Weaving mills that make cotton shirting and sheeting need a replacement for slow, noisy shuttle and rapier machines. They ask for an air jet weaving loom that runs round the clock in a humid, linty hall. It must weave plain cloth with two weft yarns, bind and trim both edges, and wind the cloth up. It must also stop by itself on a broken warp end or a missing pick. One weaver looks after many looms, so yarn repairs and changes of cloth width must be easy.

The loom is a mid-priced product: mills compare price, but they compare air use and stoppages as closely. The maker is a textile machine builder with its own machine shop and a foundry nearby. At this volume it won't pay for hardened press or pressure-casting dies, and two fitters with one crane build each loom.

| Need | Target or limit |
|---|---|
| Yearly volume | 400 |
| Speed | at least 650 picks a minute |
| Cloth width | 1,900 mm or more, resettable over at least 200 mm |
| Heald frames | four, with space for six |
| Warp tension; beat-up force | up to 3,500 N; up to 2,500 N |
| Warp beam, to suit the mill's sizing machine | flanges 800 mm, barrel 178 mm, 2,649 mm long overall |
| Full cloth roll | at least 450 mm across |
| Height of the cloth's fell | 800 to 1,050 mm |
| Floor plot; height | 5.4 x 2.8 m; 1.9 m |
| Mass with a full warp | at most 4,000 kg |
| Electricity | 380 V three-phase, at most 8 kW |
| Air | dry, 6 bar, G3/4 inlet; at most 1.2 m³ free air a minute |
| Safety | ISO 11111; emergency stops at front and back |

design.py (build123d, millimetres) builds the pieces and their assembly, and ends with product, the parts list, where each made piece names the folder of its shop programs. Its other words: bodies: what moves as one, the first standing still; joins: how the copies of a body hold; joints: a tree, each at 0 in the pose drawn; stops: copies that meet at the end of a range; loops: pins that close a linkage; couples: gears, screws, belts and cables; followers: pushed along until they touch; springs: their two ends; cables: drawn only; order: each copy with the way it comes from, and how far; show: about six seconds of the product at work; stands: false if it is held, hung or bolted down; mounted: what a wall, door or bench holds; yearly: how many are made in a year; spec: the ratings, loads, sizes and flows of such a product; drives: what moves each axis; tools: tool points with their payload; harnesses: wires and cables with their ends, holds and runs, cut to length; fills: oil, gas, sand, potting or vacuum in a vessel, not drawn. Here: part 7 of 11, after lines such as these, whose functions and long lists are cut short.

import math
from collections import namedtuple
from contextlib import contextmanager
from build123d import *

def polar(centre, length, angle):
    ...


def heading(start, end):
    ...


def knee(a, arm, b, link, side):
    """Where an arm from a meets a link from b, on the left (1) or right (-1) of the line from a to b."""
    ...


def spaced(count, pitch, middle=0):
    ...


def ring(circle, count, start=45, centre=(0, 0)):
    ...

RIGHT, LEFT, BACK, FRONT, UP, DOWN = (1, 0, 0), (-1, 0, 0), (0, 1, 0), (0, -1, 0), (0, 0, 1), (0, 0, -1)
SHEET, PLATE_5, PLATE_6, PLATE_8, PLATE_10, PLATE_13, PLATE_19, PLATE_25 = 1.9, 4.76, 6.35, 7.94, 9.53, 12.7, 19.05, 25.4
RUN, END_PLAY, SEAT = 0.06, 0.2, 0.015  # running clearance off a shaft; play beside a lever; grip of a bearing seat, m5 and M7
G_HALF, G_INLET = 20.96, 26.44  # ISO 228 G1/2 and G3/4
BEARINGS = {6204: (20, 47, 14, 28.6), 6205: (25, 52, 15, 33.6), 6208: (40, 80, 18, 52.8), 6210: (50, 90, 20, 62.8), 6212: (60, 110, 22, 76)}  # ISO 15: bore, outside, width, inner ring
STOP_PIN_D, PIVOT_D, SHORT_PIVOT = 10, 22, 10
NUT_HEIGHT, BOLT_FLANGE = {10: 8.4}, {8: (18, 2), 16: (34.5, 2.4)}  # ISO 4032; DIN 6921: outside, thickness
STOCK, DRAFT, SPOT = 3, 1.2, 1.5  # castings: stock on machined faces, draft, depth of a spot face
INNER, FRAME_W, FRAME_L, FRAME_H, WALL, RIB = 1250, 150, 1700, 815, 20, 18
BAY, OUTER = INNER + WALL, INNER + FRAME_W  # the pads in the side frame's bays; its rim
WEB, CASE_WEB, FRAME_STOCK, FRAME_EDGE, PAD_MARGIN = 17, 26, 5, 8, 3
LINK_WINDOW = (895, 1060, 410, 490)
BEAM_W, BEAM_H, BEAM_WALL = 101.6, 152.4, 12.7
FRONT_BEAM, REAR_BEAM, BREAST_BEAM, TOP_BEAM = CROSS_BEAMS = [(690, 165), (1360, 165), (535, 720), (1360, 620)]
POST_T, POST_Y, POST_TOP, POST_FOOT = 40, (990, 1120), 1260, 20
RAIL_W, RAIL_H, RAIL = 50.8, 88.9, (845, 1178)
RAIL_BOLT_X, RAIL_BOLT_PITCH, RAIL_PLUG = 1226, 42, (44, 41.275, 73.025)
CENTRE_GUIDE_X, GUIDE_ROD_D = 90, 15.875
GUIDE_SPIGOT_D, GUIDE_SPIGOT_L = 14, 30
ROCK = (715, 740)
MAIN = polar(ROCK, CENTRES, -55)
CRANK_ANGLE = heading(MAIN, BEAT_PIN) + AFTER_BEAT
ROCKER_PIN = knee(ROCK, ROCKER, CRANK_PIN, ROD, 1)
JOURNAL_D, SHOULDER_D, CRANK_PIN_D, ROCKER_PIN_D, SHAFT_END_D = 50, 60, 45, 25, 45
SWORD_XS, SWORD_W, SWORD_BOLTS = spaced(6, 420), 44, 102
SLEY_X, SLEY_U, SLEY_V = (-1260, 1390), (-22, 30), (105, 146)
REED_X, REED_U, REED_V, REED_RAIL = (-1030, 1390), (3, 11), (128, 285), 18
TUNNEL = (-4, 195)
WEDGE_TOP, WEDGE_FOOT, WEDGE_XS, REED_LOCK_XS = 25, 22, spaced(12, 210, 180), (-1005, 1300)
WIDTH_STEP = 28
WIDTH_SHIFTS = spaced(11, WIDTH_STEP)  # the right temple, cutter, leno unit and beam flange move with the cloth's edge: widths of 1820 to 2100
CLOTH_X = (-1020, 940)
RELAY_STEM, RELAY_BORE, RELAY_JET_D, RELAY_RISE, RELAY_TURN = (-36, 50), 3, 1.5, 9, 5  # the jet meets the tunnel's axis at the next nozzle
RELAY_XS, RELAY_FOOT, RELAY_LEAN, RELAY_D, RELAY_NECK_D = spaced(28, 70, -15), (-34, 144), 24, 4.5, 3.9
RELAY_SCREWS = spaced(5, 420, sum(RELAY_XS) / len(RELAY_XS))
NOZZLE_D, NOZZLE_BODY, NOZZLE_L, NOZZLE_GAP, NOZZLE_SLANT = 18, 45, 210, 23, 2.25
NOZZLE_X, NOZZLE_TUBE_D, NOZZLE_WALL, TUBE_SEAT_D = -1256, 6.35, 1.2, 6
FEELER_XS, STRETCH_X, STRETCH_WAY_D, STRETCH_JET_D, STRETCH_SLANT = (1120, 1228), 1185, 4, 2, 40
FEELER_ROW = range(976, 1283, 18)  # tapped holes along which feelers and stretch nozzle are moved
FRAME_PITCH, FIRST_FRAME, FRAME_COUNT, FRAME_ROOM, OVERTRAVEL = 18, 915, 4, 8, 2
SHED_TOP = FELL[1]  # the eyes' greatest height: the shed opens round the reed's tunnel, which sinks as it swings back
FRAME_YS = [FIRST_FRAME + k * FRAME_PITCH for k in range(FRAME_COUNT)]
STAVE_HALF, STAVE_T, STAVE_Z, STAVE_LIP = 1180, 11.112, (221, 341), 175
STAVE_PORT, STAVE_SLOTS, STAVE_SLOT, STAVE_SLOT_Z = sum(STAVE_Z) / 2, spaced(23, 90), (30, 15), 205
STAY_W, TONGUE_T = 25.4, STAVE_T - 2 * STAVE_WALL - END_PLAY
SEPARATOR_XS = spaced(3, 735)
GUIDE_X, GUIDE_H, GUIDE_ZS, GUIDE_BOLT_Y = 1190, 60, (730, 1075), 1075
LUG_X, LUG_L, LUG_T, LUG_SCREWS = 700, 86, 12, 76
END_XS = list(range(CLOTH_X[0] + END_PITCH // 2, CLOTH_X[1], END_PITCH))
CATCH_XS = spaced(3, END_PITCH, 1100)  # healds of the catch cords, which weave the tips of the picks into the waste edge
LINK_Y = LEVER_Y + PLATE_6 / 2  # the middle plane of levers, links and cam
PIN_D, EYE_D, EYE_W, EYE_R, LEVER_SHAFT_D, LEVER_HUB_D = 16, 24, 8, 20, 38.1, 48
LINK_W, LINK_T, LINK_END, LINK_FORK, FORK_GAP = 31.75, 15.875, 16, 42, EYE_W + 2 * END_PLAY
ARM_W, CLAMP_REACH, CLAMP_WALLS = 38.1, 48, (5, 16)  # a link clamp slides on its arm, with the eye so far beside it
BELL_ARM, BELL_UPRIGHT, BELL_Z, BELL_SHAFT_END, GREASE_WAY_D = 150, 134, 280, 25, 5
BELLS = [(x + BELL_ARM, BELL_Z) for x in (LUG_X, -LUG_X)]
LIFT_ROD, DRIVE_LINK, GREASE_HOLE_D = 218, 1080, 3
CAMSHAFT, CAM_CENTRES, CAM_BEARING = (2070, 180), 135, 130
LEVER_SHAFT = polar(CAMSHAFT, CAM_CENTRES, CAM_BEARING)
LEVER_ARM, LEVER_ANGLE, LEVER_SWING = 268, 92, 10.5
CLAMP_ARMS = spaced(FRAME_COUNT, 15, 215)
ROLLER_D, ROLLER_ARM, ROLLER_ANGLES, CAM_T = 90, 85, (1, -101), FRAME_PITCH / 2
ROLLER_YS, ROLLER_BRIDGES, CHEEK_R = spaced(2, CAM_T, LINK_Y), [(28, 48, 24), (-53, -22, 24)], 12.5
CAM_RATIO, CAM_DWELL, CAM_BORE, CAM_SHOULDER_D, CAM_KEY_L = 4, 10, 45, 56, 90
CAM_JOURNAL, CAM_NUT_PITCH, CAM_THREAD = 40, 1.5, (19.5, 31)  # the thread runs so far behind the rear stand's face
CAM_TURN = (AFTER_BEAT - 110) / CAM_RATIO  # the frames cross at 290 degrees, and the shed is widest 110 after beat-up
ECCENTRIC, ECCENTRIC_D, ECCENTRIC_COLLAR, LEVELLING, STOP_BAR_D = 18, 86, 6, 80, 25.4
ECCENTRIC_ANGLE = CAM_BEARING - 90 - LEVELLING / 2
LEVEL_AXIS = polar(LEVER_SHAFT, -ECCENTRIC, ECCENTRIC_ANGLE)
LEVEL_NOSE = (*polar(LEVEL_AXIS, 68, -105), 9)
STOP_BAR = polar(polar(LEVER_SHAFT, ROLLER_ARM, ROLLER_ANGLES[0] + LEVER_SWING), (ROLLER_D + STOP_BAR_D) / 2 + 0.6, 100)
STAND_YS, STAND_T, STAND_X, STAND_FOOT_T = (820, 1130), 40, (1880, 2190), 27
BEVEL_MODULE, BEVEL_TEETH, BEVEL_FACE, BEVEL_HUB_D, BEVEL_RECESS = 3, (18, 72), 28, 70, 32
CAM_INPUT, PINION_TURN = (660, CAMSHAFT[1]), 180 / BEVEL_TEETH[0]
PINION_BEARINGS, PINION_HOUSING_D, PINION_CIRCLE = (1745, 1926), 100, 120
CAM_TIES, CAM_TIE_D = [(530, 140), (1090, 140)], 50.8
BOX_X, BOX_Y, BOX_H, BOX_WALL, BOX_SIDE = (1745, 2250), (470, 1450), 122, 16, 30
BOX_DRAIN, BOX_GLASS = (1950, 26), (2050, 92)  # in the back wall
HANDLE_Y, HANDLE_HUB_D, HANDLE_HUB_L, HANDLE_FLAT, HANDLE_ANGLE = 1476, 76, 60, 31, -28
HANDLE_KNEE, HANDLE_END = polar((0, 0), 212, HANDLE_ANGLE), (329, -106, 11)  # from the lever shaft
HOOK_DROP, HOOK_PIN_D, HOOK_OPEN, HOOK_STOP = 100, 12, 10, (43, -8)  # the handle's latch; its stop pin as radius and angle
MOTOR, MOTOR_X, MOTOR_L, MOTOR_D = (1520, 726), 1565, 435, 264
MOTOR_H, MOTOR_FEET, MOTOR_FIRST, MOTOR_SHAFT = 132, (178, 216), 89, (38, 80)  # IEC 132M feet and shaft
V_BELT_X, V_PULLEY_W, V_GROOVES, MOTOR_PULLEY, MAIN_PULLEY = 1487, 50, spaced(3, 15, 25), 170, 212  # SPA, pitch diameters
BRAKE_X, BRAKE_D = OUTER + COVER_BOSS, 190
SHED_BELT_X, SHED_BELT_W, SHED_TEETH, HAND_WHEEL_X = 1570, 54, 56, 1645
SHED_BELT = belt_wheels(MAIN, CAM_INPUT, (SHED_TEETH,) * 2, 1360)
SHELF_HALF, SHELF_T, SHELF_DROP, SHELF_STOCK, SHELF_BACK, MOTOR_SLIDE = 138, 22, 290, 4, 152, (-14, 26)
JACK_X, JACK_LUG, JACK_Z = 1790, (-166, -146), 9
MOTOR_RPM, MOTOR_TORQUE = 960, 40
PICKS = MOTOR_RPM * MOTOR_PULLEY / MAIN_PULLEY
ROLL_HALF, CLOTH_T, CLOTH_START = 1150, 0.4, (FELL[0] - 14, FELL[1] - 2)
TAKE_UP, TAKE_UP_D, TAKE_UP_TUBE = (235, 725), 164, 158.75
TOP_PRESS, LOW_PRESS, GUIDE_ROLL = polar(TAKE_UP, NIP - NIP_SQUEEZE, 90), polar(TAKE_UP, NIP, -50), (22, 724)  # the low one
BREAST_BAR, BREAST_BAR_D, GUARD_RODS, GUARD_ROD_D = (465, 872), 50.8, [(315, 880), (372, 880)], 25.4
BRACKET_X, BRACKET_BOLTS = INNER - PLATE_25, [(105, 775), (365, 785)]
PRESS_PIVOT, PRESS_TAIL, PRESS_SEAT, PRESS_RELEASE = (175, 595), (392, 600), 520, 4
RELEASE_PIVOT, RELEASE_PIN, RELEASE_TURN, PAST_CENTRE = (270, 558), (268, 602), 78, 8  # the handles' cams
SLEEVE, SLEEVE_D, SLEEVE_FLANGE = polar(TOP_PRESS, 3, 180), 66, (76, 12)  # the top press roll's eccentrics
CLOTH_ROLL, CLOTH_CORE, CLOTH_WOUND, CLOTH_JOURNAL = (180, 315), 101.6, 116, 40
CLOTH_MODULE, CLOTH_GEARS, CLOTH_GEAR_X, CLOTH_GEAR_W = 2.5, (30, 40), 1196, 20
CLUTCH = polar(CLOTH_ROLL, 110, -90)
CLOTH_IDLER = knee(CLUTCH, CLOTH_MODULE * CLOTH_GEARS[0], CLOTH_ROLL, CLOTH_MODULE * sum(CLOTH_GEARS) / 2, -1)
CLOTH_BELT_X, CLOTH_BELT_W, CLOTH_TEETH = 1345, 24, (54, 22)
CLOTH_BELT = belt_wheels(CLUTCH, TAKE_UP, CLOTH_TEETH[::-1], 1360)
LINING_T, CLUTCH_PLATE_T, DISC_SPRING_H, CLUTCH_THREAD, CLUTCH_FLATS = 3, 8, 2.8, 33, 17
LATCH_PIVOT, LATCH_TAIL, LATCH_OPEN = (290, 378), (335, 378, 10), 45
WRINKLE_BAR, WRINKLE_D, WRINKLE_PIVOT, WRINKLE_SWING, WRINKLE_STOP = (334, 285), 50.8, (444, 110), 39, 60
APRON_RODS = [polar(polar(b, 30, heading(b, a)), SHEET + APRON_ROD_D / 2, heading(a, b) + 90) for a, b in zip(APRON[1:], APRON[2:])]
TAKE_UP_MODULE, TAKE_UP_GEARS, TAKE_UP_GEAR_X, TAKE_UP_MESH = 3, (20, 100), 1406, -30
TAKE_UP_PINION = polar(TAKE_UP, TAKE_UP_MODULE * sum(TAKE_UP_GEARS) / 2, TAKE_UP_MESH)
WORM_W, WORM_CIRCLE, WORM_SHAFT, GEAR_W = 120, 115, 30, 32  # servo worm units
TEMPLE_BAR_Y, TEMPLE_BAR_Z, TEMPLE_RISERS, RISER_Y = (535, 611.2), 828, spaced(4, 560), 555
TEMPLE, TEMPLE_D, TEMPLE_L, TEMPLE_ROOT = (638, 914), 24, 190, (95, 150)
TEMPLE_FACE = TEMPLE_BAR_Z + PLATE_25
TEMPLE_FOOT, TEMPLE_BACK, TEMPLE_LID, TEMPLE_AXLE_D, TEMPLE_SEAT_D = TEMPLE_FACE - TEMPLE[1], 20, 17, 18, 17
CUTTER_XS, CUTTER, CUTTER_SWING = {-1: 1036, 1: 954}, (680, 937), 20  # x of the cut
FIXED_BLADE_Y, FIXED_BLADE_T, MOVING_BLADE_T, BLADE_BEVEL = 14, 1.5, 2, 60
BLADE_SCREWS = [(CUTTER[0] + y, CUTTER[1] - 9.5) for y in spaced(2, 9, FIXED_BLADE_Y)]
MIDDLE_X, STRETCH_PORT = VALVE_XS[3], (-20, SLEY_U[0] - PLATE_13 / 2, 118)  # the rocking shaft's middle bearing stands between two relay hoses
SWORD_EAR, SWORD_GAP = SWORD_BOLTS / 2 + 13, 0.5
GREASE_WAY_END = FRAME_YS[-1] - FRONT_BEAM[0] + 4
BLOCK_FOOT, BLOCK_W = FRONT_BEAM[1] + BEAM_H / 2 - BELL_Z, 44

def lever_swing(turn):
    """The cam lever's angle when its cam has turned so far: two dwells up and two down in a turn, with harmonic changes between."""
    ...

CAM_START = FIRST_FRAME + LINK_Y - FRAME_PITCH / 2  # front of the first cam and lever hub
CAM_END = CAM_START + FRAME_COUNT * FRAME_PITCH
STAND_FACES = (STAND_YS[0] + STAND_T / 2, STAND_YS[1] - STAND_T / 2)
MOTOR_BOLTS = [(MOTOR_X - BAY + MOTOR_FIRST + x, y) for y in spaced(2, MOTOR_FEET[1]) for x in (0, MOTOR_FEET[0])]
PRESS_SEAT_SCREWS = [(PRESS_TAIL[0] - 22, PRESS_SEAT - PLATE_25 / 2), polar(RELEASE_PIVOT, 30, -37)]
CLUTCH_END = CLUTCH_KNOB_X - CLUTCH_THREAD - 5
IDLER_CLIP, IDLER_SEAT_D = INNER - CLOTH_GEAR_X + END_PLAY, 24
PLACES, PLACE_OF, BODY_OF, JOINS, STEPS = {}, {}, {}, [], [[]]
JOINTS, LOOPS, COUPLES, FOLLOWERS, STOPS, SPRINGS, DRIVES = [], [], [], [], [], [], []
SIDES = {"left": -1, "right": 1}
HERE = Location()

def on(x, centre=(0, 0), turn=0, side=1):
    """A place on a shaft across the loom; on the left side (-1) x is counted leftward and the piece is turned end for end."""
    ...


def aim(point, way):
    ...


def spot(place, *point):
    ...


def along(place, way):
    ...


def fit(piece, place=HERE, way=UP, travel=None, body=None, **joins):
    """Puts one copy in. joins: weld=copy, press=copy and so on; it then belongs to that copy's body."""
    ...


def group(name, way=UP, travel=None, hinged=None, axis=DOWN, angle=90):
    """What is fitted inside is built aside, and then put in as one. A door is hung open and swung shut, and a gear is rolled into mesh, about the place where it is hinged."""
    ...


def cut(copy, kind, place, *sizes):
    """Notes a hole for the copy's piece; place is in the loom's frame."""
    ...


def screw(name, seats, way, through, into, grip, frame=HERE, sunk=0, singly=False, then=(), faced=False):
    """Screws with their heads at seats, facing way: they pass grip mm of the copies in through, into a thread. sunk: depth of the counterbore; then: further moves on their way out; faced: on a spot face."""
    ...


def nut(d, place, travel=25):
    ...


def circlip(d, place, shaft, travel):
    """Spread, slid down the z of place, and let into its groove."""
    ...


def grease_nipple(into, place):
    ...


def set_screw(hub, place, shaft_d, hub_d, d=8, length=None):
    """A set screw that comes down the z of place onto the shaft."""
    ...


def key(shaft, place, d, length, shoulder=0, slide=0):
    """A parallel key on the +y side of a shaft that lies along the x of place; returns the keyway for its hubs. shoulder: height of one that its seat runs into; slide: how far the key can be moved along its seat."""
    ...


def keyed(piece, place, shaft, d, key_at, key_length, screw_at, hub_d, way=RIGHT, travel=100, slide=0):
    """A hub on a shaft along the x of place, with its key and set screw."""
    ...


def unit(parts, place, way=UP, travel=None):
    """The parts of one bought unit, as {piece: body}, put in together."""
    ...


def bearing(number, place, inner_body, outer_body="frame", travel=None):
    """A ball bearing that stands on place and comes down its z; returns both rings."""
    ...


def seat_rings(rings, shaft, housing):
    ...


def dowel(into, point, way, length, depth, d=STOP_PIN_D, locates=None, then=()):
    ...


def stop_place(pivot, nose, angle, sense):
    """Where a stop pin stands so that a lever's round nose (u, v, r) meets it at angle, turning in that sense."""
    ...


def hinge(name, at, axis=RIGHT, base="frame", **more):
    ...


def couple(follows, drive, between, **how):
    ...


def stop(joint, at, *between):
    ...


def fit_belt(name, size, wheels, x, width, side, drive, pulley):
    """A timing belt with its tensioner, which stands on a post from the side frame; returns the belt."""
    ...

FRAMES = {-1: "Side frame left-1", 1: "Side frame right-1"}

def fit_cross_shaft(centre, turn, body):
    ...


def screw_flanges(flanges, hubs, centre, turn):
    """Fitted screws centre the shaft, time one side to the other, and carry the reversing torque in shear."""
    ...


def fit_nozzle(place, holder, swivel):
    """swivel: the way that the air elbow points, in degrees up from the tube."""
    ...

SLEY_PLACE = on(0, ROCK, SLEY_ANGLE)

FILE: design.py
def fit_sley():
    with group("connecting shaft", UP, 400):
        _, lower = fit_cross_shaft(MAIN, CRANK_ANGLE, "main shaft")
    screw_flanges(lower, (1, 3), MAIN, CRANK_ANGLE)
    up, down, front = (along(SLEY_PLACE, way) for way in (UP, DOWN, FRONT))
    shim = fit("Bearing shim", on(MIDDLE_X, BREAST_BEAM) * Pos(0, 0, BEAM_H / 2))
    with group("rocking shaft", UP, 400):
        shaft, upper = fit_cross_shaft(ROCK, heading(ROCK, ROCKER_PIN), "sley")
        place = on(MIDDLE_X, ROCK)
        middle = fit("Middle bearing", place, FRONT, 100)
        cap, crown = fit("Middle bearing cap", place, BACK, 100), place * aim((0, 52, 0), BACK)
        screw("Cap screw M10x50", [(0, 25, z) for z in spaced(2, SWORD_BOLTS)], BACK, cap, middle, 25, place, faced=True)
        cut(cap, "hole", crown, 18, 2 * SPOT, 0)
        grease_nipple(cap, crown)
        swords = []
        for x in SWORD_XS:
            place = SLEY_PLACE * Pos(x, 0, 0)
            swords.append(fit("Sword", place, up, 100, clamp=shaft))
            screw("Cap screw M12x45", [(0, y, -25) for y in spaced(2, SWORD_BOLTS)], DOWN, fit("Sword cap", place, down, 100, clamp=shaft), swords[-1], 25 + SWORD_GAP, place, faced=True)
    screw_flanges(upper, (2, 4), ROCK, heading(ROCK, ROCKER_PIN))
    screw("Cap screw M10x35", [(x, -12, SHEET + 20) for x in spaced(2, 32)], UP, [middle, shim], "Breast beam-1", SHEET + 20, PLACE_OF[shim], faced=True)
    with group("sley bar", up):
        sley = fit("Sley", SLEY_PLACE, body="sley")
    for x, sword in zip(SWORD_XS, swords):
        screw("Cap screw M10x50", [(x + dx, -9.5, SLEY_V[1] - 11) for dx in spaced(2, 22)], UP, sley, sword, 30, SLEY_PLACE, 11)
    fit("Reed", SLEY_PLACE, up, body="sley")
    for x in REED_LOCK_XS:  # they keep the reed's place along the sley while the wedge is drawn down
        set_screw(sley, SLEY_PLACE * aim((x, REED_U[0], REED_V[0] + REED_RAIL / 2), FRONT), 0, 2 * (REED_U[0] - SLEY_U[0]))
    wedge = fit("Reed wedge", SLEY_PLACE, [along(SLEY_PLACE, (0, 0, 25)), along(SLEY_PLACE, (0, 60, 0))], body="sley")
    screw("Cap screw M5x35", [(x, 18, SLEY_V[1]) for x in WEDGE_XS], UP, wedge, sley, REED_RAIL, SLEY_PLACE)
    with group("relay nozzles", front):
        holder = fit("Relay holder", SLEY_PLACE, body="sley")
        for stem in (SLEY_PLACE * on(x, RELAY_FOOT, -RELAY_LEAN) for x in RELAY_XS):
            cut(holder, "hole", stem, RELAY_D - 0.03, 5, 40)
            fit("Relay nozzle", stem * Rot(0, 0, RELAY_TURN), along(stem, DOWN), 70, press=holder)
    screw("Cap screw M5x20", [(x, SLEY_U[0] - 6, 128) for x in RELAY_SCREWS], FRONT, holder, sley, 6, SLEY_PLACE)
    place = SLEY_PLACE * Pos(NOZZLE_X, 0, 0)
    holder = fit("Main nozzle holder", place, up, body="sley")
    screw("Cap screw M8x25", [(x, -9.5, SLEY_V[1] + 10) for x in (10, 70)], UP, holder, sley, 10, place)
    for s in (-1, 1):
        fit_nozzle(place * Pos(0, TUNNEL[0], TUNNEL[1] + s * NOZZLE_GAP / 2) * Rot(0, s * NOZZLE_SLANT, 0), holder, 120 - 15 * s)
    for x in FEELER_XS:
        place = SLEY_PLACE * Pos(x, 0, 0)
        screw("Cap screw M5x20", [(0, SLEY_U[0] - 6, 128)], FRONT, fit("Weft feeler", place, front, body="sley"), sley, 6, place)
    place = SLEY_PLACE * Pos(STRETCH_X, 0, 0)
    nozzle = fit("Stretch nozzle", place, front, body="sley")
    screw("Cap screw M5x20", [(x, SLEY_U[0] - PLATE_13, 128) for x in spaced(2, 18, -20)], FRONT, nozzle, sley, PLATE_13, place)
    for x in FEELER_ROW:
        cut(sley, "thread", SLEY_PLACE * aim((x, SLEY_U[0], 128), FRONT), 5, 0.5, 16)
    knob = place * aim((8, SLEY_U[0] - PLATE_13, 272), FRONT)
    cut(nozzle, "hole", knob, 6, 0, PLATE_13)
    fit("Stretch knob", knob, front, press=nozzle)
    fit_port("Elbow fitting", nozzle, place * Location(Plane(STRETCH_PORT, FRONT, DOWN)), 7, 6)


def fit_top_posts():
    for name, side in SIDES.items():
        post = fit(f"Top post {name}", Pos(side * INNER, 0, FRAME_H))
        screw("Hex bolt M12x35", [(side * (INNER + 72), y, FRAME_H + POST_FOOT) for y in spaced(2, 84, sum(POST_Y) / 2)], UP, post, FRAMES[side], POST_FOOT, faced=True)


def fit_top_rail():
    place = Pos(CENTRE_GUIDE_X, RAIL[0], RAIL[1] + RAIL_H / 2)
    with group("top rail", FRONT, 100):
        rail = fit("Top rail", on(0, RAIL))
        bracket = fit("Centre guide bracket", place, weld=rail)
        plugs = {side: fit("Rail plug", on(side * RAIL_BOLT_X, RAIL), (side, 0, 0), weld=rail) for side in (-1, 1)}
    for name, side in SIDES.items():
        screw("Hex bolt M12x75", [(side * RAIL_BOLT_X, RAIL[0] - RAIL_W / 2, z) for z in spaced(2, RAIL_BOLT_PITCH, RAIL[1])], FRONT, [rail, plugs[side]], f"Top post {name}-1", RAIL_W)
    place = place * Pos(0, 45, 108)
    cut(bracket, "hole", place * aim((0, GUIDE_SPIGOT_L, 0), BACK), GUIDE_SPIGOT_D, 0, GUIDE_SPIGOT_L + 2)
    fit("Centre guide rod", place, BACK, press=bracket)
    with group("centre guide comb", BACK, 520, place, FRONT):
        comb = fit("Centre guide comb", Pos(CENTRE_GUIDE_X, 0, place.position.Z))
    set_screw(comb, place * Pos(0, 66, 0), GUIDE_ROD_D, 40)
    for y in (340, 475):
        set_screw(fit("Centre guide finger", place * Pos(0, y, 0), BACK, 520 - y), place * Pos(0, y + PLATE_19 / 2, 0), GUIDE_ROD_D, 40)


def flat(point, y, angle=0):
    """A place in the plane of a heald frame, turned anticlockwise as seen from the front."""
    return Pos(point[0], y, point[1]) * Rot(0, -angle, 0)


def link_pose(k, swing):
    """For frame k at that swing of its cam lever: the eye of the lever's clamp, the bell cranks' swing, and the height of the lift rods' upper pins."""
    tip = polar(polar(LEVER_SHAFT, CLAMP_ARMS[k], LEVER_ANGLE + swing), CLAMP_REACH, LEVER_ANGLE + swing + 90)
    bell = heading(BELLS[0], knee(BELLS[0], BELL_UPRIGHT, tip, DRIVE_LINK, 1)) - 90
    x, z = polar(BELLS[0], BELL_ARM, 180 + bell)
    return tip, bell, z + math.sqrt(LIFT_ROD**2 - (x - LUG_X) ** 2)


def cam_swing(k):
    return lever_swing(CAM_TURN + 90 * k)


def eye_height(k, swing):
    """Of the healds' eyes: each frame is clamped so that they rise to the top of the shed."""
    return SHED_TOP + link_pose(k, swing)[2] - link_pose(k, -LEVER_SWING)[2]


def fit_eye(lever, point, y):
    fit("Link bearing", flat(point, y + LINK_Y), BACK, 20, press=lever)


def fit_pin(link, point, y):
    fit("Link pin", flat(point, y + LINK_Y), BACK, LINK_T + 1, press=link)


def fit_link(piece, start, end, y, body, first, second, way=UP, travel=60):
    """A link between the eyes of two bodies."""
    hinge(body, (start[0], y + LINK_Y, start[1]), BACK, first)
    LOOPS.append({"between": [body, second], "at": [end[0], y + LINK_Y, end[1]], "axis": BACK})
    return fit(piece, flat(start, y, heading(start, end)), way, travel, body)


def fit_clamp(eye, y, angle, body, way, travel):
    with group(f"link clamp {len(PLACES.get('Link clamp', [])) + 1}", way, travel):
        clamp = fit("Link clamp", flat(eye, y + LINK_Y, angle), body=body)
        fit_eye(clamp, eye, y)
    return clamp


def tighten(clamp, then=()):
    face = PLACE_OF[clamp] * aim((CLAMP_REACH + ARM_W / 2, 0, 0), RIGHT)
    screw("Cap screw M8x25", [(0, 0, 25)], UP, [], clamp, 25 - END_PLAY - CLAMP_WALLS[1], face, then=then)


def fit_lever(piece, pivot, y, angle, body, base="frame", **more):
    lever = fit(piece, flat(pivot, y, angle), body=body)
    fit("Lever hub", flat(pivot, y, angle), FRONT, press=lever)
    hinge(body, (pivot[0], y, pivot[1]), BACK, base, **more)
    return lever


def lengthwise(point, y, angle=0, way=1):
    """A place on a shaft of the cam box: x along the shaft, y at the angle."""
    return flat(point, y, angle) * Location(Plane((0, 0, 0), (0, way, 0), (0, 0, -way)))


def fit_levelling_handle(shaft, base):
    """Returns its latch, and the pin that this catches."""
    place, face, body = lengthwise(LEVER_SHAFT, HANDLE_Y, HANDLE_ANGLE), HANDLE_Y - PLATE_19 / 2, "levelling latch"
    x, z = (a + b for a, b in zip(LEVER_SHAFT, HANDLE_KNEE))
    pin = dowel(base, (x, BOX_Y[1] - 2, z - HOOK_DROP), BACK, 35, 15, HOOK_PIN_D)
    keyway = key(shaft, lengthwise(LEVER_SHAFT, HANDLE_Y - 1, ECCENTRIC_ANGLE), LEVER_SHAFT_D, 56)
    with group("levelling handle", BACK, 100):
        hub = fit("Handle hub", place * Pos(-HANDLE_HUB_L / 2, 0, 0), body="levelling")
        handle = fit("Levelling handle", flat(LEVER_SHAFT, HANDLE_Y), along(place, BACK), weld=hub)
        limit = dowel(handle, spot(flat(polar((x, z), *HOOK_STOP), face)), FRONT, 28, PLATE_19 - 1)
        latch = fit("Levelling latch", flat((x, z), face - SHORT_PIVOT / 2), FRONT, 20, body)
        fit_pivot((x, face, z), FRONT, handle)
    cut(hub, *keyway)
    set_screw(hub, place * Rot(180 * (along(place, UP)[2] < 0), 0, 0), LEVER_SHAFT_D, HANDLE_HUB_D)
    hinge(body, (x, face - SHORT_PIVOT / 2, z), FRONT, "levelling", range=[0, HOOK_OPEN], holds_by="hand")
    for angle in (0, HOOK_OPEN):
        stop(body, angle, latch, limit)
    return [latch, pin]


def fit_cam_box():
    apex = (CAMSHAFT[0], *CAM_INPUT)
    ties = [fit("Cam box tie", on(BAY, centre), RIGHT, 160) for centre in CAM_TIES]
    for tie, centre in zip(ties, CAM_TIES):
        screw("Hex bolt M16x45", [(INNER, *centre)], LEFT, FRAMES[1], tie, WALL)
    with group("cam box", RIGHT, 400):
        base, wall = fit("Cam base"), BOX_Y[1] - 4
        for piece, (x, z), d, spot_face in (("Drain plug", BOX_DRAIN, 12, 28), ("Oil glass", BOX_GLASS, G_INLET, 38)):
            cut(base, "hole", aim((x, wall, z), BACK), spot_face, 10, 0)
            fit_port(piece, base, aim((x, wall, z), BACK), 24, d)
        with group("cam set", UP, 400):
            camshaft = fit("Camshaft", flat(CAMSHAFT, apex[1], -CAM_TURN), body="camshaft")
            keyway = key(camshaft, lengthwise(CAMSHAFT, (CAM_START + CAM_END) / 2, -CAM_TURN), CAM_BORE, CAM_KEY_L, (CAM_SHOULDER_D - CAM_BORE) / 2)
            cams = [fit("Shedding cam", flat(CAMSHAFT, y, -CAM_TURN - 90 * (k % 2)), BACK, 260, "camshaft") for k, y in enumerate(FRAME_YS)]
            for cam in cams:
                cut(cam, *keyway)
            cut(fit("Cam spacer", flat(CAMSHAFT, CAM_END, -CAM_TURN), BACK, 200, "camshaft"), *keyway)
            away = polar((0, 0), 1, CAM_BEARING)
            with group("lever set", (away[0], 0, away[1]), 200):
                shaft = fit("Lever shaft", flat(LEVER_SHAFT, STAND_YS[0] - STAND_T / 2), body="levelling")
                for k, y in enumerate(FRAME_YS):
                    body, swing = f"cam lever {k + 1}", cam_swing(k)
                    with group(body, BACK, 620):
                        lever = fit_lever("Cam lever", LEVER_SHAFT, y, swing, body, "levelling", range=[swing - LEVER_SWING, swing + LEVER_SWING])
                        rollers = []
                        for angle, track, middle in zip(ROLLER_ANGLES, ROLLER_YS, spaced(2, LINK_T - PLATE_6, LINK_Y)):
                            place = flat(LEVER_SHAFT, y, angle + swing) * Pos(ROLLER_ARM, 0, 0)
                            rollers.append(fit("Cam roller", place * Pos(0, track, 0), along(place, RIGHT), body=body))
                            fit("Link pin", place * Pos(0, middle, 0), BACK, 20, press=[lever, rollers[-1]])
                    FOLLOWERS.append({"joint": body, "between": [rollers[swing > 0], cams[k]], "toward": -1 if swing > 0 else 1})  # the other track keeps this roller on its own
                circlip(round(LEVER_SHAFT_D), aim(spot(flat(LEVER_SHAFT, CAM_END)), BACK), shaft, 550)
                for y, way in zip(STAND_FACES, (1, -1)):
                    eccentric = keyed("Eccentric", lengthwise(LEVER_SHAFT, y, ECCENTRIC_ANGLE, way), shaft, LEVER_SHAFT_D, -8, 56, 15, 58, LEFT, 450)
            bar, stands = fit("Levelling bar", flat(STOP_BAR, STAND_FACES[0])), []
            for y, face, way in zip(STAND_YS, STAND_FACES, (FRONT, BACK)):
                rings = bearing(6208, aim((CAMSHAFT[0], face, CAMSHAFT[1]), way), "camshaft", travel=200)
                stands.append(fit("Cam stand", flat(CAMSHAFT, y), way, 420, press=bar))
                seat_rings(rings, camshaft, stands[-1])
            for angle, sense in ((0, -1), (LEVELLING, 1)):
                x, z = stop_place(LEVEL_AXIS, LEVEL_NOSE, angle, sense)
                stop("levelling", angle, eccentric, dowel(stands[-1], (x, STAND_FACES[1], z), FRONT, 28, 21))
            wheel = keyed("Bevel wheel", lengthwise(CAMSHAFT, apex[1], -CAM_TURN), camshaft, CAM_JOURNAL, 90, CAM_KEY_L, 62, BEVEL_HUB_D, LEFT, 140)
            fit("Cam nut", flat(CAMSHAFT, STAND_FACES[1] + BEARINGS[6208][2]), BACK, 30, "camshaft")
        for stand, y in zip(stands, STAND_YS):
            screw("Cap screw M12x45", [(x, y, 2 * BOX_WALL + STAND_FOOT_T) for x in (STAND_X[0] + 16, STAND_X[1] - 16)], UP, stand, base, STAND_FOOT_T, faced=True)
        with group("cam box input", LEFT, 320):
            pinion = fit("Bevel pinion", on(-CAMSHAFT[0], CAM_INPUT, PINION_TURN, -1), body="cam input")
            inner = bearing(6208, aim((PINION_BEARINGS[1] + BEARINGS[6208][2], *CAM_INPUT), LEFT), "cam input", travel=420)
            housing = fit("Pinion housing", on(BOX_X[0], CAM_INPUT), LEFT, 420)
            seat_rings(inner, pinion, housing)
            seat_rings(bearing(6208, aim((PINION_BEARINGS[0] + BEARINGS[6208][2], *CAM_INPUT), LEFT), "cam input", travel=220), pinion, housing)
            circlip(38, aim((PINION_BEARINGS[0], *CAM_INPUT), LEFT), pinion, 200)
            fit("Pinion seal", on(BOX_X[0] - 12, CAM_INPUT), LEFT, 200, press=housing)
            for x, way in ((70, UP), (150, DOWN)):  # splash runs in to the bearings, and out again
                cut(housing, "hole", aim((BOX_X[0] + x, *CAM_INPUT), way), 11, PINION_HOUSING_D, 0)
        screw("Cap screw M8x25", [(BOX_X[0] - 12, *p) for p in ring(PINION_CIRCLE, 4, 45, CAM_INPUT)], LEFT, housing, base, 12)
        pulley = keyed("Cam box pulley", on(SHED_BELT_X, CAM_INPUT, PINION_TURN), pinion, 38, 35, 56, SHED_BELT_W + 9, 68, LEFT)
    for tie, centre in zip(ties, CAM_TIES):
        screw("Hex bolt M16x45", [(BOX_X[0] + BOX_SIDE - 4, *centre)], RIGHT, base, tie, BOX_SIDE - 4, then=[(14, 0, 0), (0, 0, 300)], faced=True)
    fit_cam_cover()
    shutter = fit("Cam shutter", HERE, BACK, 120)
    screw("Cap screw M4x10", [(x, BOX_Y[1] - 8, BOX_H + SHEET) for x in spaced(2, 100, LEVEL_AXIS[0] + ECCENTRIC / 2)], UP, shutter, base, SHEET)
    fit("Shutter felt", flat(LEVER_SHAFT, HANDLE_Y - HANDLE_HUB_L / 2) * Rot(0, 0, 180), BACK, 100, "levelling")
    catch = fit_levelling_handle(shaft, base)
    band = fit_belt("shedding", "Wide", SHED_BELT, SHED_BELT_X, SHED_BELT_W, 1, "main shaft", "Shedding pulley-1")
    hinge("cam input", (BOX_X[0], *CAM_INPUT))
    hinge("camshaft", (CAMSHAFT[0], STAND_YS[0], CAMSHAFT[1]), BACK)
    hinge("levelling", (LEVEL_AXIS[0], STAND_YS[0], LEVEL_AXIS[1]), FRONT, range=[0, LEVELLING], holds_by=catch, after={"levelling latch": HOOK_OPEN})
    couple("cam input", "main shaft", [pulley, "Shedding pulley-1"], belt=band)
    couple("camshaft", "cam input", [wheel, pinion], ratio=1 / CAM_RATIO)


def fit_heald_frame(place, body):
    def fit_stave(piece, at):
        stave = fit(piece, at, body=body)
        return stave, fit("Heald rod", at, BACK, glue=stave)

    top, rod = fit_stave("Top stave", place)
    fit("Healds", place, RIGHT, 2300, body)
    for x in (END_XS[0] - 8, CATCH_XS[-1] + 8):
        fit("Heald clip", place * Pos(x, 0, 0), DOWN, 20, clamp=rod)
    with group(f"{body} bottom stave", RIGHT, 2300):
        bottom, _ = fit_stave("Bottom stave", place * Rot(0, 180, 0))
    for side in (-1, 1):
        at = place * on(STAVE_HALF, side=side)
        stay = fit("Side stay", at, (side, 0, 0), body=body)
        for stave, up in ((top, side), (bottom, -side)):
            screw("Cap screw M5x35", [(STAY_W - 7, 0, up * STAVE_PORT)], RIGHT, stay, stave, STAY_W - 7, at, 7)
    for x in SEPARATOR_XS:
        fit("Separator", place * Pos(x, 0, STAVE_Z[1]), UP, 120, glue=top)
    for x in spaced(2, 2 * LUG_X, -CLAMP_REACH):
        at = place * Pos(x, 0, -STAVE_Z[1])
        screw("Cap screw M5x20", [(dx, 0, -LUG_T) for dx in spaced(2, LUG_SCREWS)], DOWN, fit("Frame lug", at, DOWN, body=body), bottom, LUG_T, at)


def fit_bell_cranks():
    for name, pivot in zip(("right", "left"), BELLS):
        with group(f"bell cranks {name}", UP, 250):
            shaft, mouth = fit("Bell crank shaft", flat(pivot, FRONT_BEAM[0])), flat(pivot, FRONT_BEAM[0]) * aim((0, -BELL_SHAFT_END, 0), FRONT)
            cut(shaft, "hole", mouth, GREASE_WAY_D, 0, BELL_SHAFT_END + GREASE_WAY_END)
            for y in FRAME_YS:
                cut(shaft, "hole", flat(pivot, y + LINK_Y), GREASE_HOLE_D, 0, LEVER_SHAFT_D)
            grease_nipple(shaft, mouth)
            for k, y in enumerate(FRAME_YS):
                with group(f"bell crank {name} {k + 1}", BACK, 500):
                    swing = link_pose(k, cam_swing(k))[1]
                    crank = fit_lever(f"Bell crank {name}", pivot, y, swing, f"bell crank {name} {k + 1}")
                    for arm, angle in [(BELL_UPRIGHT, 90)] * (name == "right") + [(BELL_ARM, 180), (BELL_ARM, 270)]:
                        fit_eye(crank, polar(pivot, arm, angle + swing), y)
            circlip(round(LEVER_SHAFT_D), aim(spot(flat(pivot, CAM_END)), BACK), shaft, 420)
            places = [flat(pivot, beam[0]) for beam in (FRONT_BEAM, REAR_BEAM)]
            blocks = [fit("Shaft block", place, way) for place, way in zip(places, (FRONT, BACK))]
            set_screw(blocks[0], places[0], LEVER_SHAFT_D, 64)
        for k, (block, place) in enumerate(zip(blocks, places)):
            screw("Hex bolt M12x35", [(x, 0, BLOCK_FOOT + 18) for x in spaced(2, 100)], UP, block, f"Bottom beam-{k + 1}", 18, place, faced=True)


def fit_shedding():
    """The guides; then, from the front back, each frame's links, and the frame, which drops into their clamps."""
    for name, side in SIDES.items():
        for z, carrier in zip(GUIDE_ZS, (FRAMES[side], f"Top post {name}-1")):
            place = on(GUIDE_X, (FIRST_FRAME, z), 0, side)
            guide = fit("Frame guide", place, (-side, 0, 0), 20)
            screw("Flange bolt M8x75", [(0, GUIDE_BOLT_Y - FIRST_FRAME, dz) for dz in spaced(2, 32)], LEFT, guide, carrier, INNER - GUIDE_X, place)
    for k, y in enumerate(FRAME_YS):
        n, (tip, swing, height), eyes = k + 1, link_pose(k, cam_swing(k)), eye_height(k, cam_swing(k))
        frame, lever, cranks = f"heald frame {n}", f"cam lever {n}", [f"bell crank {name} {n}" for name in ("right", "left")]
        JOINTS.append({"name": frame, "type": "slide", "on": "frame", "moves": frame, "at": [0, y, eyes], "axis": UP, "range": [eye_height(k, LEVER_SWING) - OVERTRAVEL - eyes, SHED_TOP + OVERTRAVEL - eyes]})
        start, upright = polar(BELLS[0], BELL_UPRIGHT, 90 + swing), LEVER_ANGLE + cam_swing(k) - 90
        link = fit_link("Drive link", start, tip, y, f"drive link {n}", cranks[0], lever, LEFT, 1250)
        level = DRIVE_LINK * (LINK_WINDOW[3] - 35 - start[1]) / (tip[1] - start[1])  # it goes through the window level, over the bell crank
        STEPS[-1][-1]["turn"] = {"at": spot(PLACE_OF[link], level, 0, 0), "axis": BACK, "angle": heading(start, tip)}
        fit_pin(link, start, y)
        clamp = fit_clamp(tip, y, upright, lever, along(flat(tip, y, upright), UP), 110)
        fit_pin(link, tip, y)
        tighten(clamp)
        ends = [polar(pivot, BELL_ARM, 270 + swing) for pivot in BELLS]
        link = fit_link("Tie link", *ends, y, f"tie link {n}", *cranks, [(0, 0, -70), (0, 200, 0)])
        for end in ends:
            fit_pin(link, end, y)
        clamps = []
        for name, pivot, crank in zip(("right", "left"), BELLS, cranks):
            start, end = polar(pivot, BELL_ARM, 180 + swing), (pivot[0] - BELL_ARM, height)
            with group(f"lift rod {name} {n}", [(-100, 0, 0), (0, 160, 0)]):
                link = fit_link("Lift rod", start, end, y, f"lift rod {name} {n}", crank, frame)
                clamps.append(fit_clamp(end, y, 180, frame, UP, 60))
                fit_pin(link, end, y)
            fit_pin(link, start, y)
        with group(frame, UP, 860):
            fit_heald_frame(Pos(0, y, eyes), frame)
        for clamp in clamps:
            tighten(clamp, [(0, 160, 0)])


def fit_main_drive():
    """All keys lie in line with the throw."""
    crank, place = "Crankshaft right-1", lambda x: on(x, MAIN, CRANK_ANGLE)
    keyway = key(crank, place(BRAKE_X + 28), SHAFT_END_D, 45)
    magnet, hub = unit({"Brake magnet": "frame", "Brake hub": "main shaft"}, place(BRAKE_X), RIGHT, 280)
    cut(hub, *keyway)
    set_screw(hub, on(BRAKE_X + 45, MAIN, CRANK_ANGLE + 180), SHAFT_END_D, 70)
    screw("Cap screw M8x35", [(21, *p) for p in ring(145, 4)], RIGHT, magnet, "Case cover right-1", 21, on(BRAKE_X, MAIN), 15)
    keyed("Main pulley", place(V_BELT_X), crank, SHAFT_END_D, 35, 56, V_PULLEY_W + 10, 76, travel=220)
    keyed("Shedding pulley", place(SHED_BELT_X), crank, SHAFT_END_D, 30, 45, SHED_BELT_W + 9, 76, travel=140)
    keyed("Hand wheel", place(HAND_WHEEL_X), crank, SHAFT_END_D, 22, 36, 9, 76)


def fit_main_motor():
    place = on(BAY, (MOTOR[0], MOTOR[1] - MOTOR_H))
    bracket = fit("Motor bracket", place, RIGHT, 160)
    screw("Hex bolt M16x45", [(22, y, z) for y in spaced(2, 200) for z in (-90, -250)], RIGHT, bracket, FRAMES[1], SHELF_T, place, then=[(150, 0, 0)], faced=True)
    with group("main motor", UP, 300):
        motor, rotor = unit({"Main motor": "frame", "Main motor shaft": "motor"}, on(MOTOR_X, MOTOR))
        small = keyed("Motor pulley", on(V_BELT_X, MOTOR), rotor, MOTOR_SHAFT[0], 35, 56, V_PULLEY_W + 10, 76, LEFT)
    for x, y in MOTOR_BOLTS:
        cut(motor, "hole", place * Pos(x, y, 16), 12, 0, 16)
        fit("Cap screw M10x50", place * aim((x, y, -SHELF_T), DOWN), DOWN, 55)
        nut(10, place * Pos(x, y, 16), 13)
    lug = place * aim((JACK_X - BAY, JACK_LUG[0], JACK_Z), FRONT)
    cut(bracket, "hole", lug, 24, 10, 0)
    cut(bracket, "thread", lug, 10, 0.5, JACK_LUG[1] - JACK_LUG[0])
    with group("jack screw", FRONT, 40):
        fit("Cap screw M10x50", place * aim((JACK_X - BAY, -0.6 * MOTOR_FEET[1] - 50, JACK_Z), FRONT))
        nut(10, lug * aim((0, 0, NUT_HEIGHT[10]), DOWN), 50)
    band = fit("Main belt", on(V_BELT_X, MAIN, heading(MAIN, MOTOR)), "wound")
    hinge("motor", (MOTOR_X, *MOTOR))
    couple("motor", "main shaft", [small, "Main pulley-1"], belt=band)
    rated = MOTOR_TORQUE * MAIN_PULLEY / MOTOR_PULLEY * 0.96
    DRIVES.append({"joint": "main shaft", "by": [motor, rotor], "rated": round(rated), "peak": round(2 * rated), "speed": round(6 * PICKS), "brake": True})


def fit_roll(piece, covering, journals, centre, body, half=ROLL_HALF):
    shell = fit(piece, on(0, centre), body=body)
    ends = {side: fit(journal, on(half, centre, 0, side), (side, 0, 0), weld=shell) for side, journal in zip((-1, 1), journals)}
    return fit(covering, on(0, centre), RIGHT, 2 * half + 500, glue=shell) if covering else shell, ends


def fit_take_up_roll():
    with group("take-up roll", RIGHT, 350):
        shell = fit("Take up tube", on(0, TAKE_UP), body="take-up")
        for name, side in SIDES.items():
            place, out = on(ROLL_HALF, TAKE_UP, 0, side), (side, 0, 0)
            fit(f"Take up journal {name}", place, out, 80, weld=fit("Roll plug", place, out, 80, weld=shell))
        fit("Take up covering", on(0, TAKE_UP), RIGHT, 2 * ROLL_HALF + 500, glue=shell)
    hinge("take-up", (0, *TAKE_UP))


def fit_pivot(point, way, into, bush="Short pivot bush", length=SHORT_PIVOT, bolt="Hex bolt M12x35"):
    """The bolt clamps the bush."""
    place = aim(point, way)
    fit(bush, place, way, length + 5, BODY_OF[into])
    screw(bolt, [(0, 0, length + 4)], UP, [], into, length + 4, place)


def fit_worm_unit(place, way, body):
    """A servo worm unit in a bay of the left frame, screwed on from inside the loom."""
    case, shaft = unit({"Worm unit": "frame", "Worm unit shaft": body}, place, way, 220)
    screw("Cap screw M8x25", [(-INNER - 9, *p) for p in ring(WORM_CIRCLE, 4, 45, spot(place)[1:])], RIGHT, FRAMES[-1], case, WALL - 9, sunk=9)
    hinge(body, spot(place))
    return case, shaft


def meshed(line, teeth, turn=0):
    """How the second gear stands when the first stands at turn; line is the heading from the first to the second."""
    return line + 180 + (180 + (line - turn) * teeth[0]) / teeth[1]

IDLER_TURN = meshed(heading(CLOTH_ROLL, CLOTH_IDLER), CLOTH_GEARS[::-1])
CLUTCH_TURN = meshed(heading(CLOTH_IDLER, CLUTCH), CLOTH_GEARS[:1] * 2, IDLER_TURN)


def fit_take_up_drive(case, shaft):
    """The cloth roll is driven faster than the cloth comes, through a friction clutch."""
    journal, place = "Take up journal left-1", on(BAY, CLUTCH, 0, -1)
    cut(FRAMES[-1], "hole", aim((-INNER, *CLUTCH), RIGHT), 60, 0, WALL)
    with group("clutch housing", LEFT, 150):
        housing = fit("Clutch housing", place)
        for x, way in ((14 - WALL, LEFT), (56, RIGHT)):
            seat_rings(bearing(6204, place * aim((x, 0, 0), way), "cloth clutch"), "Clutch shaft-1", housing)
    screw("Cap screw M8x25", [(12, *p) for p in ring(84, 4)], RIGHT, housing, FRAMES[-1], 12, place)
    with group("cloth clutch", RIGHT, 160):
        spindle = fit("Clutch shaft", on(CLUTCH_END, CLUTCH, 0, -1), body="cloth clutch")
        x = CLOTH_GEAR_X + CLOTH_GEAR_W + LINING_T
        for piece, width in (("Friction disc", LINING_T), ("Clutch pinion", CLOTH_GEAR_W), ("Friction disc", LINING_T), ("Clutch plate", CLUTCH_PLATE_T), ("Disc spring", DISC_SPRING_H), ("Clutch knob", 0)):
            x -= width
            fit(piece, on(x, CLUTCH, CLUTCH_TURN * (piece == "Clutch pinion"), -1), RIGHT, 80, "cloth clutch")
    circlip(20, place * aim((70, 0, 0), RIGHT), spindle, 60)
    large = keyed("Cloth drive pulley", on(CLOTH_BELT_X, TAKE_UP, 0, -1), journal, SHAFT_END_D, 21, 36, CLOTH_BELT_W + 9, 76, travel=130)
    small = keyed("Clutch pulley", on(CLOTH_BELT_X, CLUTCH, 0, -1), spindle, 20, 21, 25, CLOTH_BELT_W + 9, 42)
    band = fit_belt("cloth", "Narrow", CLOTH_BELT, CLOTH_BELT_X, CLOTH_BELT_W, -1, "take-up", large)
    pinion = keyed("Take up pinion", on(-TAKE_UP_GEAR_X - GEAR_W - 20, TAKE_UP_PINION, meshed(TAKE_UP_MESH, TAKE_UP_GEARS[::-1])), shaft, WORM_SHAFT, 21, 40, GEAR_W + 9, 50, LEFT)
    gear = keyed("Take up gear", on(-TAKE_UP_GEAR_X - GEAR_W - 20, TAKE_UP), journal, SHAFT_END_D, 25, 45, GEAR_W + 9, 80, LEFT)
    hinge("cloth clutch", (-INNER, *CLUTCH))
    couple("take-up servo", "take-up", [pinion, gear], ratio=-TAKE_UP_GEARS[1] / TAKE_UP_GEARS[0])
    couple("cloth clutch", "take-up", [small, large], belt=band)
    DRIVES.append({"joint": "take-up", "by": [case, shaft], "rated": 600, "peak": 1200, "speed": 18})


def fit_take_up():
    journals = ("Press journal",) * 2
    servo = fit_worm_unit(on(-BAY, TAKE_UP_PINION) * Rot(0, 0, 180), LEFT, "take-up servo")
    middle = lambda side: Pos(side * (INNER - PLATE_25 / 2), 0, 0)
    with group("low press roll", [(0, 0, -120), (0, -450, 0)]):
        covering, ends = fit_roll("Press tube", "Press covering", journals, LOW_PRESS, "low press roll")
        arms = {}
        for name, side in SIDES.items():
            rings = bearing(6205, aim((side * (BRACKET_X + 2), *LOW_PRESS), (side, 0, 0)), "low press roll", "press release")
            arms[side] = fit(f"Press arm {name}", middle(side), (side, 0, 0), body="press release")
            seat_rings(rings, ends[side], arms[side])
    for name, side in SIDES.items():
        body, inward, x = f"press handle {name}", (-side, 0, 0), side * (INNER - PLATE_25 / 2)
        fit_pivot((side * INNER, *PRESS_PIVOT), inward, FRAMES[side], "Long pivot bush", PLATE_25, "Cap screw M12x45")
        place = Pos(x, PRESS_TAIL[0], PRESS_SEAT)
        with group(f"press spring {name}", DOWN):
            seat = fit("Press spring seat", middle(side))
            dowel(seat, spot(place), UP, 65, 15)
            SPRINGS.append({"copy": fit("Press spring", place, UP, 90), "from": ["frame", spot(place)], "to": ["press release", [x, *PRESS_TAIL]]})
        screw("Cap screw M8x35", [(side * (BRACKET_X + 8), *p) for p in PRESS_SEAT_SCREWS], inward, seat, FRAMES[side], PLATE_25 - 8, sunk=8)
        pin = dowel(arms[side], (side * (BRACKET_X + END_PLAY), *RELEASE_PIN), inward, 28, 18)
        handle = fit("Press handle", Pos(side * (BRACKET_X - SHORT_PIVOT / 2) - PLATE_10 / 2, 0, 0), inward, 20, body)
        fit_pivot((side * BRACKET_X, *RELEASE_PIVOT), inward, seat)
        hinge(body, (side * BRACKET_X, *RELEASE_PIVOT), range=[0, RELEASE_TURN], holds_by=[handle, pin], **({"after": {"press handle left": RELEASE_TURN - PAST_CENTRE}} if side > 0 else {}))
        if side < 0:
            FOLLOWERS.append({"joint": "press release", "between": [pin, handle], "toward": 1})
    hinge("press release", (0, *PRESS_PIVOT), range=[-PRESS_RELEASE, 0])
    hinge("low press roll", (0, *LOW_PRESS), base="press release")
    stop("press release", 0, covering, "Take up covering-1")
    stop("press release", -PRESS_RELEASE, arms[1], seat)
    couple("low press roll", "take-up", [covering, "Take up covering-1"], friction=True)

    with group("upper rolls", UP, 350):
        left = fit("Take up bracket left", middle(-1))
        bars = [fit(piece, on(0, centre), RIGHT, press=left) for piece, centre in (("Breast bar", BREAST_BAR), *(("Guard rod", c) for c in GUARD_RODS))]
        for body, centre in (("top press roll", TOP_PRESS), ("guide roll", GUIDE_ROLL)):
            with group(body, RIGHT):
                _, ends = fit_roll("Press tube", "Press covering", journals, centre, body)
                for side, bracket in ((-1, left), (1, "Take up bracket right-1")):
                    rings = bearing(6205, aim((side * (BRACKET_X + 2), *centre), (side, 0, 0)), body)
                    seat_rings(rings, ends[side], fit("Press sleeve", on(BRACKET_X, SLEEVE, 0, side), (side, 0, 0)) if centre == TOP_PRESS else bracket)
            hinge(body, (0, *centre))
        right = fit("Take up bracket right", middle(1), RIGHT, press=bars)
    for side, bracket in ((-1, left), (1, right)):
        screw("Cap screw M12x45", [(side * BRACKET_X, *p) for p in BRACKET_BOLTS], (-side, 0, 0), bracket, FRAMES[side], PLATE_25)
        set_screw(bracket, middle(side) * on(0, SLEEVE), SLEEVE_D - RUN, 84)
    couple("top press roll", "take-up", ["Press covering-2", "Take up covering-1"], friction=True)

    with group("apron", [(0, -40, -90), (0, -600, 0)]):
        apron = fit("Apron")
        rods = [fit("Apron rod", on(0, centre), BACK, weld=apron) for centre in APRON_RODS]
        ends = {side: fit("Apron end", on(INNER, APRON_RODS[0], heading(*APRON_RODS), side), (side, 0, 0), weld=rods) for side in (-1, 1)}
    for side, end in ends.items():
        screw("Hex bolt M8x20", [(-PLATE_6, y, 0) for y in spaced(2, 80, math.dist(*APRON_RODS) / 2)], LEFT, end, FRAMES[side], PLATE_6, PLACE_OF[end])
    turn = heading(WRINKLE_PIVOT, WRINKLE_BAR)
    with group("wrinkle bar", FRONT, 500):
        bar = fit("Wrinkle bar", on(0, WRINKLE_BAR), body="wrinkle bar")
        arms = {side: fit("Wrinkle arm", on(INNER - END_PLAY, WRINKLE_PIVOT, turn, side), (side, 0, 0), weld=bar) for side in (-1, 1)}
    for side, arm in arms.items():
        fit_pivot((side * INNER, *WRINKLE_PIVOT), (-side, 0, 0), FRAMES[side])
        pin = dowel(FRAMES[side], (side * INNER, *polar(WRINKLE_PIVOT, WRINKLE_STOP, turn - WRINKLE_SWING / 2)), (-side, 0, 0), 28, WEB)
        for angle in (0, -WRINKLE_SWING):
            stop("wrinkle bar", angle, arm, pin)
    hinge("wrinkle bar", (0, *WRINKLE_PIVOT), range=[-WRINKLE_SWING, 0], holds_by="load")
    fit_take_up_drive(*servo)


def fit_cloth_roll():
    cradles = {}
    for side in (-1, 1):
        place = on(side * (INNER - PLATE_25 / 2), CLOTH_ROLL)
        cradles[side] = fit("Cloth cradle", place, (-side, 0, 0), 4)
        screw("Cap screw M10x35", [(side * (11 - PLATE_25 / 2), y, -30) for y in (-100, 70)], (-side, 0, 0), cradles[side], FRAMES[side], PLATE_25 - 11, place, 11)
    cut(FRAMES[-1], "hole", aim((-INNER, *CLOTH_IDLER), RIGHT), IDLER_SEAT_D, 0, WALL)
    stud = fit("Idler stud", on(-INNER, CLOTH_IDLER), RIGHT, 20, press=FRAMES[-1])
    idler = fit("Clutch pinion", on(CLOTH_GEAR_X, CLOTH_IDLER, IDLER_TURN, -1), [(30, 0, 0), (0, 0, 120), (0, -400, 0)], body="cloth idler")
    circlip(20, aim((IDLER_CLIP - INNER, *CLOTH_IDLER), RIGHT), stud, 20)
    with group("cloth roll", [(0, 0, 52), (0, -300, 0)], hinged=on(0, polar(CLOTH_ROLL, 75, 0)), axis=LEFT, angle=7):
        _, ends = fit_roll("Cloth tube", None, ("Cloth journal",) * 2, CLOTH_ROLL, "cloth roll", CLOTH_GEAR_X - 20)
        gear = keyed("Cloth gear", on(-CLOTH_GEAR_X - CLOTH_GEAR_W, CLOTH_ROLL), ends[-1], CLOTH_JOURNAL, 18, 32, CLOTH_GEAR_W + 9, 80, LEFT)
    hinge("cloth roll", (0, *CLOTH_ROLL))
    hinge("cloth idler", (-CLOTH_GEAR_X, *CLOTH_IDLER))
    couple("cloth idler", "cloth clutch", [idler, "Clutch pinion-1"], ratio=-1)
    couple("cloth roll", "cloth idler", [gear, idler], ratio=-CLOTH_GEARS[0] / CLOTH_GEARS[1])
    for name, side in SIDES.items():
        body, inward = f"cloth latch {name}", (-side, 0, 0)
        latch = fit("Cloth latch", Pos(side * (INNER - 5), 0, 0), UP, 20, body)
        fit_pivot((side * INNER, *LATCH_PIVOT), inward, FRAMES[side])
        pin = dowel(FRAMES[side], (side * INNER, *stop_place(LATCH_PIVOT, LATCH_TAIL, -LATCH_OPEN, -1)), inward, 28, 16)
        hinge(body, (side * (INNER - 5), *LATCH_PIVOT), range=[-LATCH_OPEN, 0], holds_by="hand")
        stop(body, 0, latch, cradles[side])
        stop(body, -LATCH_OPEN, latch, pin)


def width_holes(copy, points, d, depth):
    """Repeats upright tapped holes for each width of cloth."""
    for point in points:
        for shift in WIDTH_SHIFTS:
            cut(copy, "thread", Pos(shift, 0, 0) * Pos(*point), d, 0.5, depth)


def fit_temples():
    top, face = BREAST_BEAM[1] + BEAM_H / 2, TEMPLE_FACE
    risers = [fit("Temple riser", Pos(x, 0, 0), [(0, 30, 0), (0, 0, 120)]) for x in TEMPLE_RISERS]
    bar = fit("Temple bar", Pos(0, TEMPLE_BAR_Y[0], TEMPLE_BAR_Z))
    support = fit("Fell support")
    for x, riser in zip(TEMPLE_RISERS, risers):
        screw("Hex bolt M12x75", [(x, RISER_Y, face + PLATE_5)], UP, [support, bar, riser], "Breast beam-1", face + PLATE_5 - top)
    for (name, side), edge in zip(SIDES.items(), CLOTH_X):
        body, x, inward = f"cutter {name}", CUTTER_XS[side] + FIXED_BLADE_T + PLATE_5 / 2, (-side, 0, 0)
        shear = Pos(side * CUTTER_XS[side], *CUTTER) * Plane.YZ.location
        with group(body, UP, 150):
            foot = fit("Cutter foot", Pos(side * x, TEMPLE_BAR_Y[1], face))
            bracket = fit("Cutter bracket", on(side * x, CUTTER), weld=foot)
            case, spindle = unit({"Cutter solenoid": "frame", "Cutter spindle": body}, on(x + PLATE_5 / 2, CUTTER, 90 - 90 * side, side), (side, 0, 0))
            screw("Cap screw M3x6", [(side * (x - PLATE_5 / 2 + 3), *p) for p in ring(26, 2, 45 - 45 * side, CUTTER)], inward, bracket, case, PLATE_5 - 3, sunk=3)
            fixed = fit("Fixed blade", shear * Pos(FIXED_BLADE_Y, 0, 0) * Rot(0, 90 - 90 * side, 0), inward)
            screw("Cap screw M3x6", [(side * CUTTER_XS[side], *p) for p in BLADE_SCREWS], inward, fixed, bracket, FIXED_BLADE_T)
            fit(f"Moving blade {name}", Pos(-side * 0.03, 0, 0) * shear, inward, press=spindle)
        cutter_seats = [(side * x + dx, TEMPLE_BAR_Y[1] - 22, face + PLATE_8) for dx in spaced(2, WIDTH_STEP)]
        screw("Cap screw M5x20", cutter_seats, UP, foot, bar, PLATE_8)
        hinge(body, (side * x, *CUTTER), range=[-CUTTER_SWING, 0])
        DRIVES.append({"joint": body, "by": [case, spindle], "rated": 0.1, "peak": 0.3, "speed": 3000})
        body = f"temple {name}"
        with group(body, UP, 150):
            bracket = fit(f"Temple bracket {name}", on(edge, TEMPLE))
            place = on(side * edge, TEMPLE, 0, side)
            cut(bracket, "hole", place * aim((TEMPLE_ROOT[0], 0, 0), LEFT), TEMPLE_SEAT_D, 0, TEMPLE_ROOT[1] - TEMPLE_ROOT[0])
            fit("Temple roller", place, DOWN, body=body)
            fit("Temple axle", place, inward, 340, press=bracket)
            middle = on(edge - side * TEMPLE_L / 2, TEMPLE)
            screw("Cap screw M4x10", [(dx, -13, TEMPLE_LID + 5) for dx in spaced(2, 100)], UP, bracket, fit("Temple cover", middle, inward, TEMPLE_L + 20), 5, middle, 5)
        temple_seats = [(edge + side * x, TEMPLE[0] - 80, face + 16) for x in spaced(2, WIDTH_STEP, sum(TEMPLE_ROOT) / 2)]
        screw("Cap screw M8x35", temple_seats, UP, bracket, bar, 16, faced=True)
        hinge(body, (edge, *TEMPLE))
    for seats, d, depth in ((cutter_seats, 5, 14), (temple_seats, 8, PLATE_25)):
        width_holes(bar, [(x, y, face) for x, y, _ in seats], d, depth)
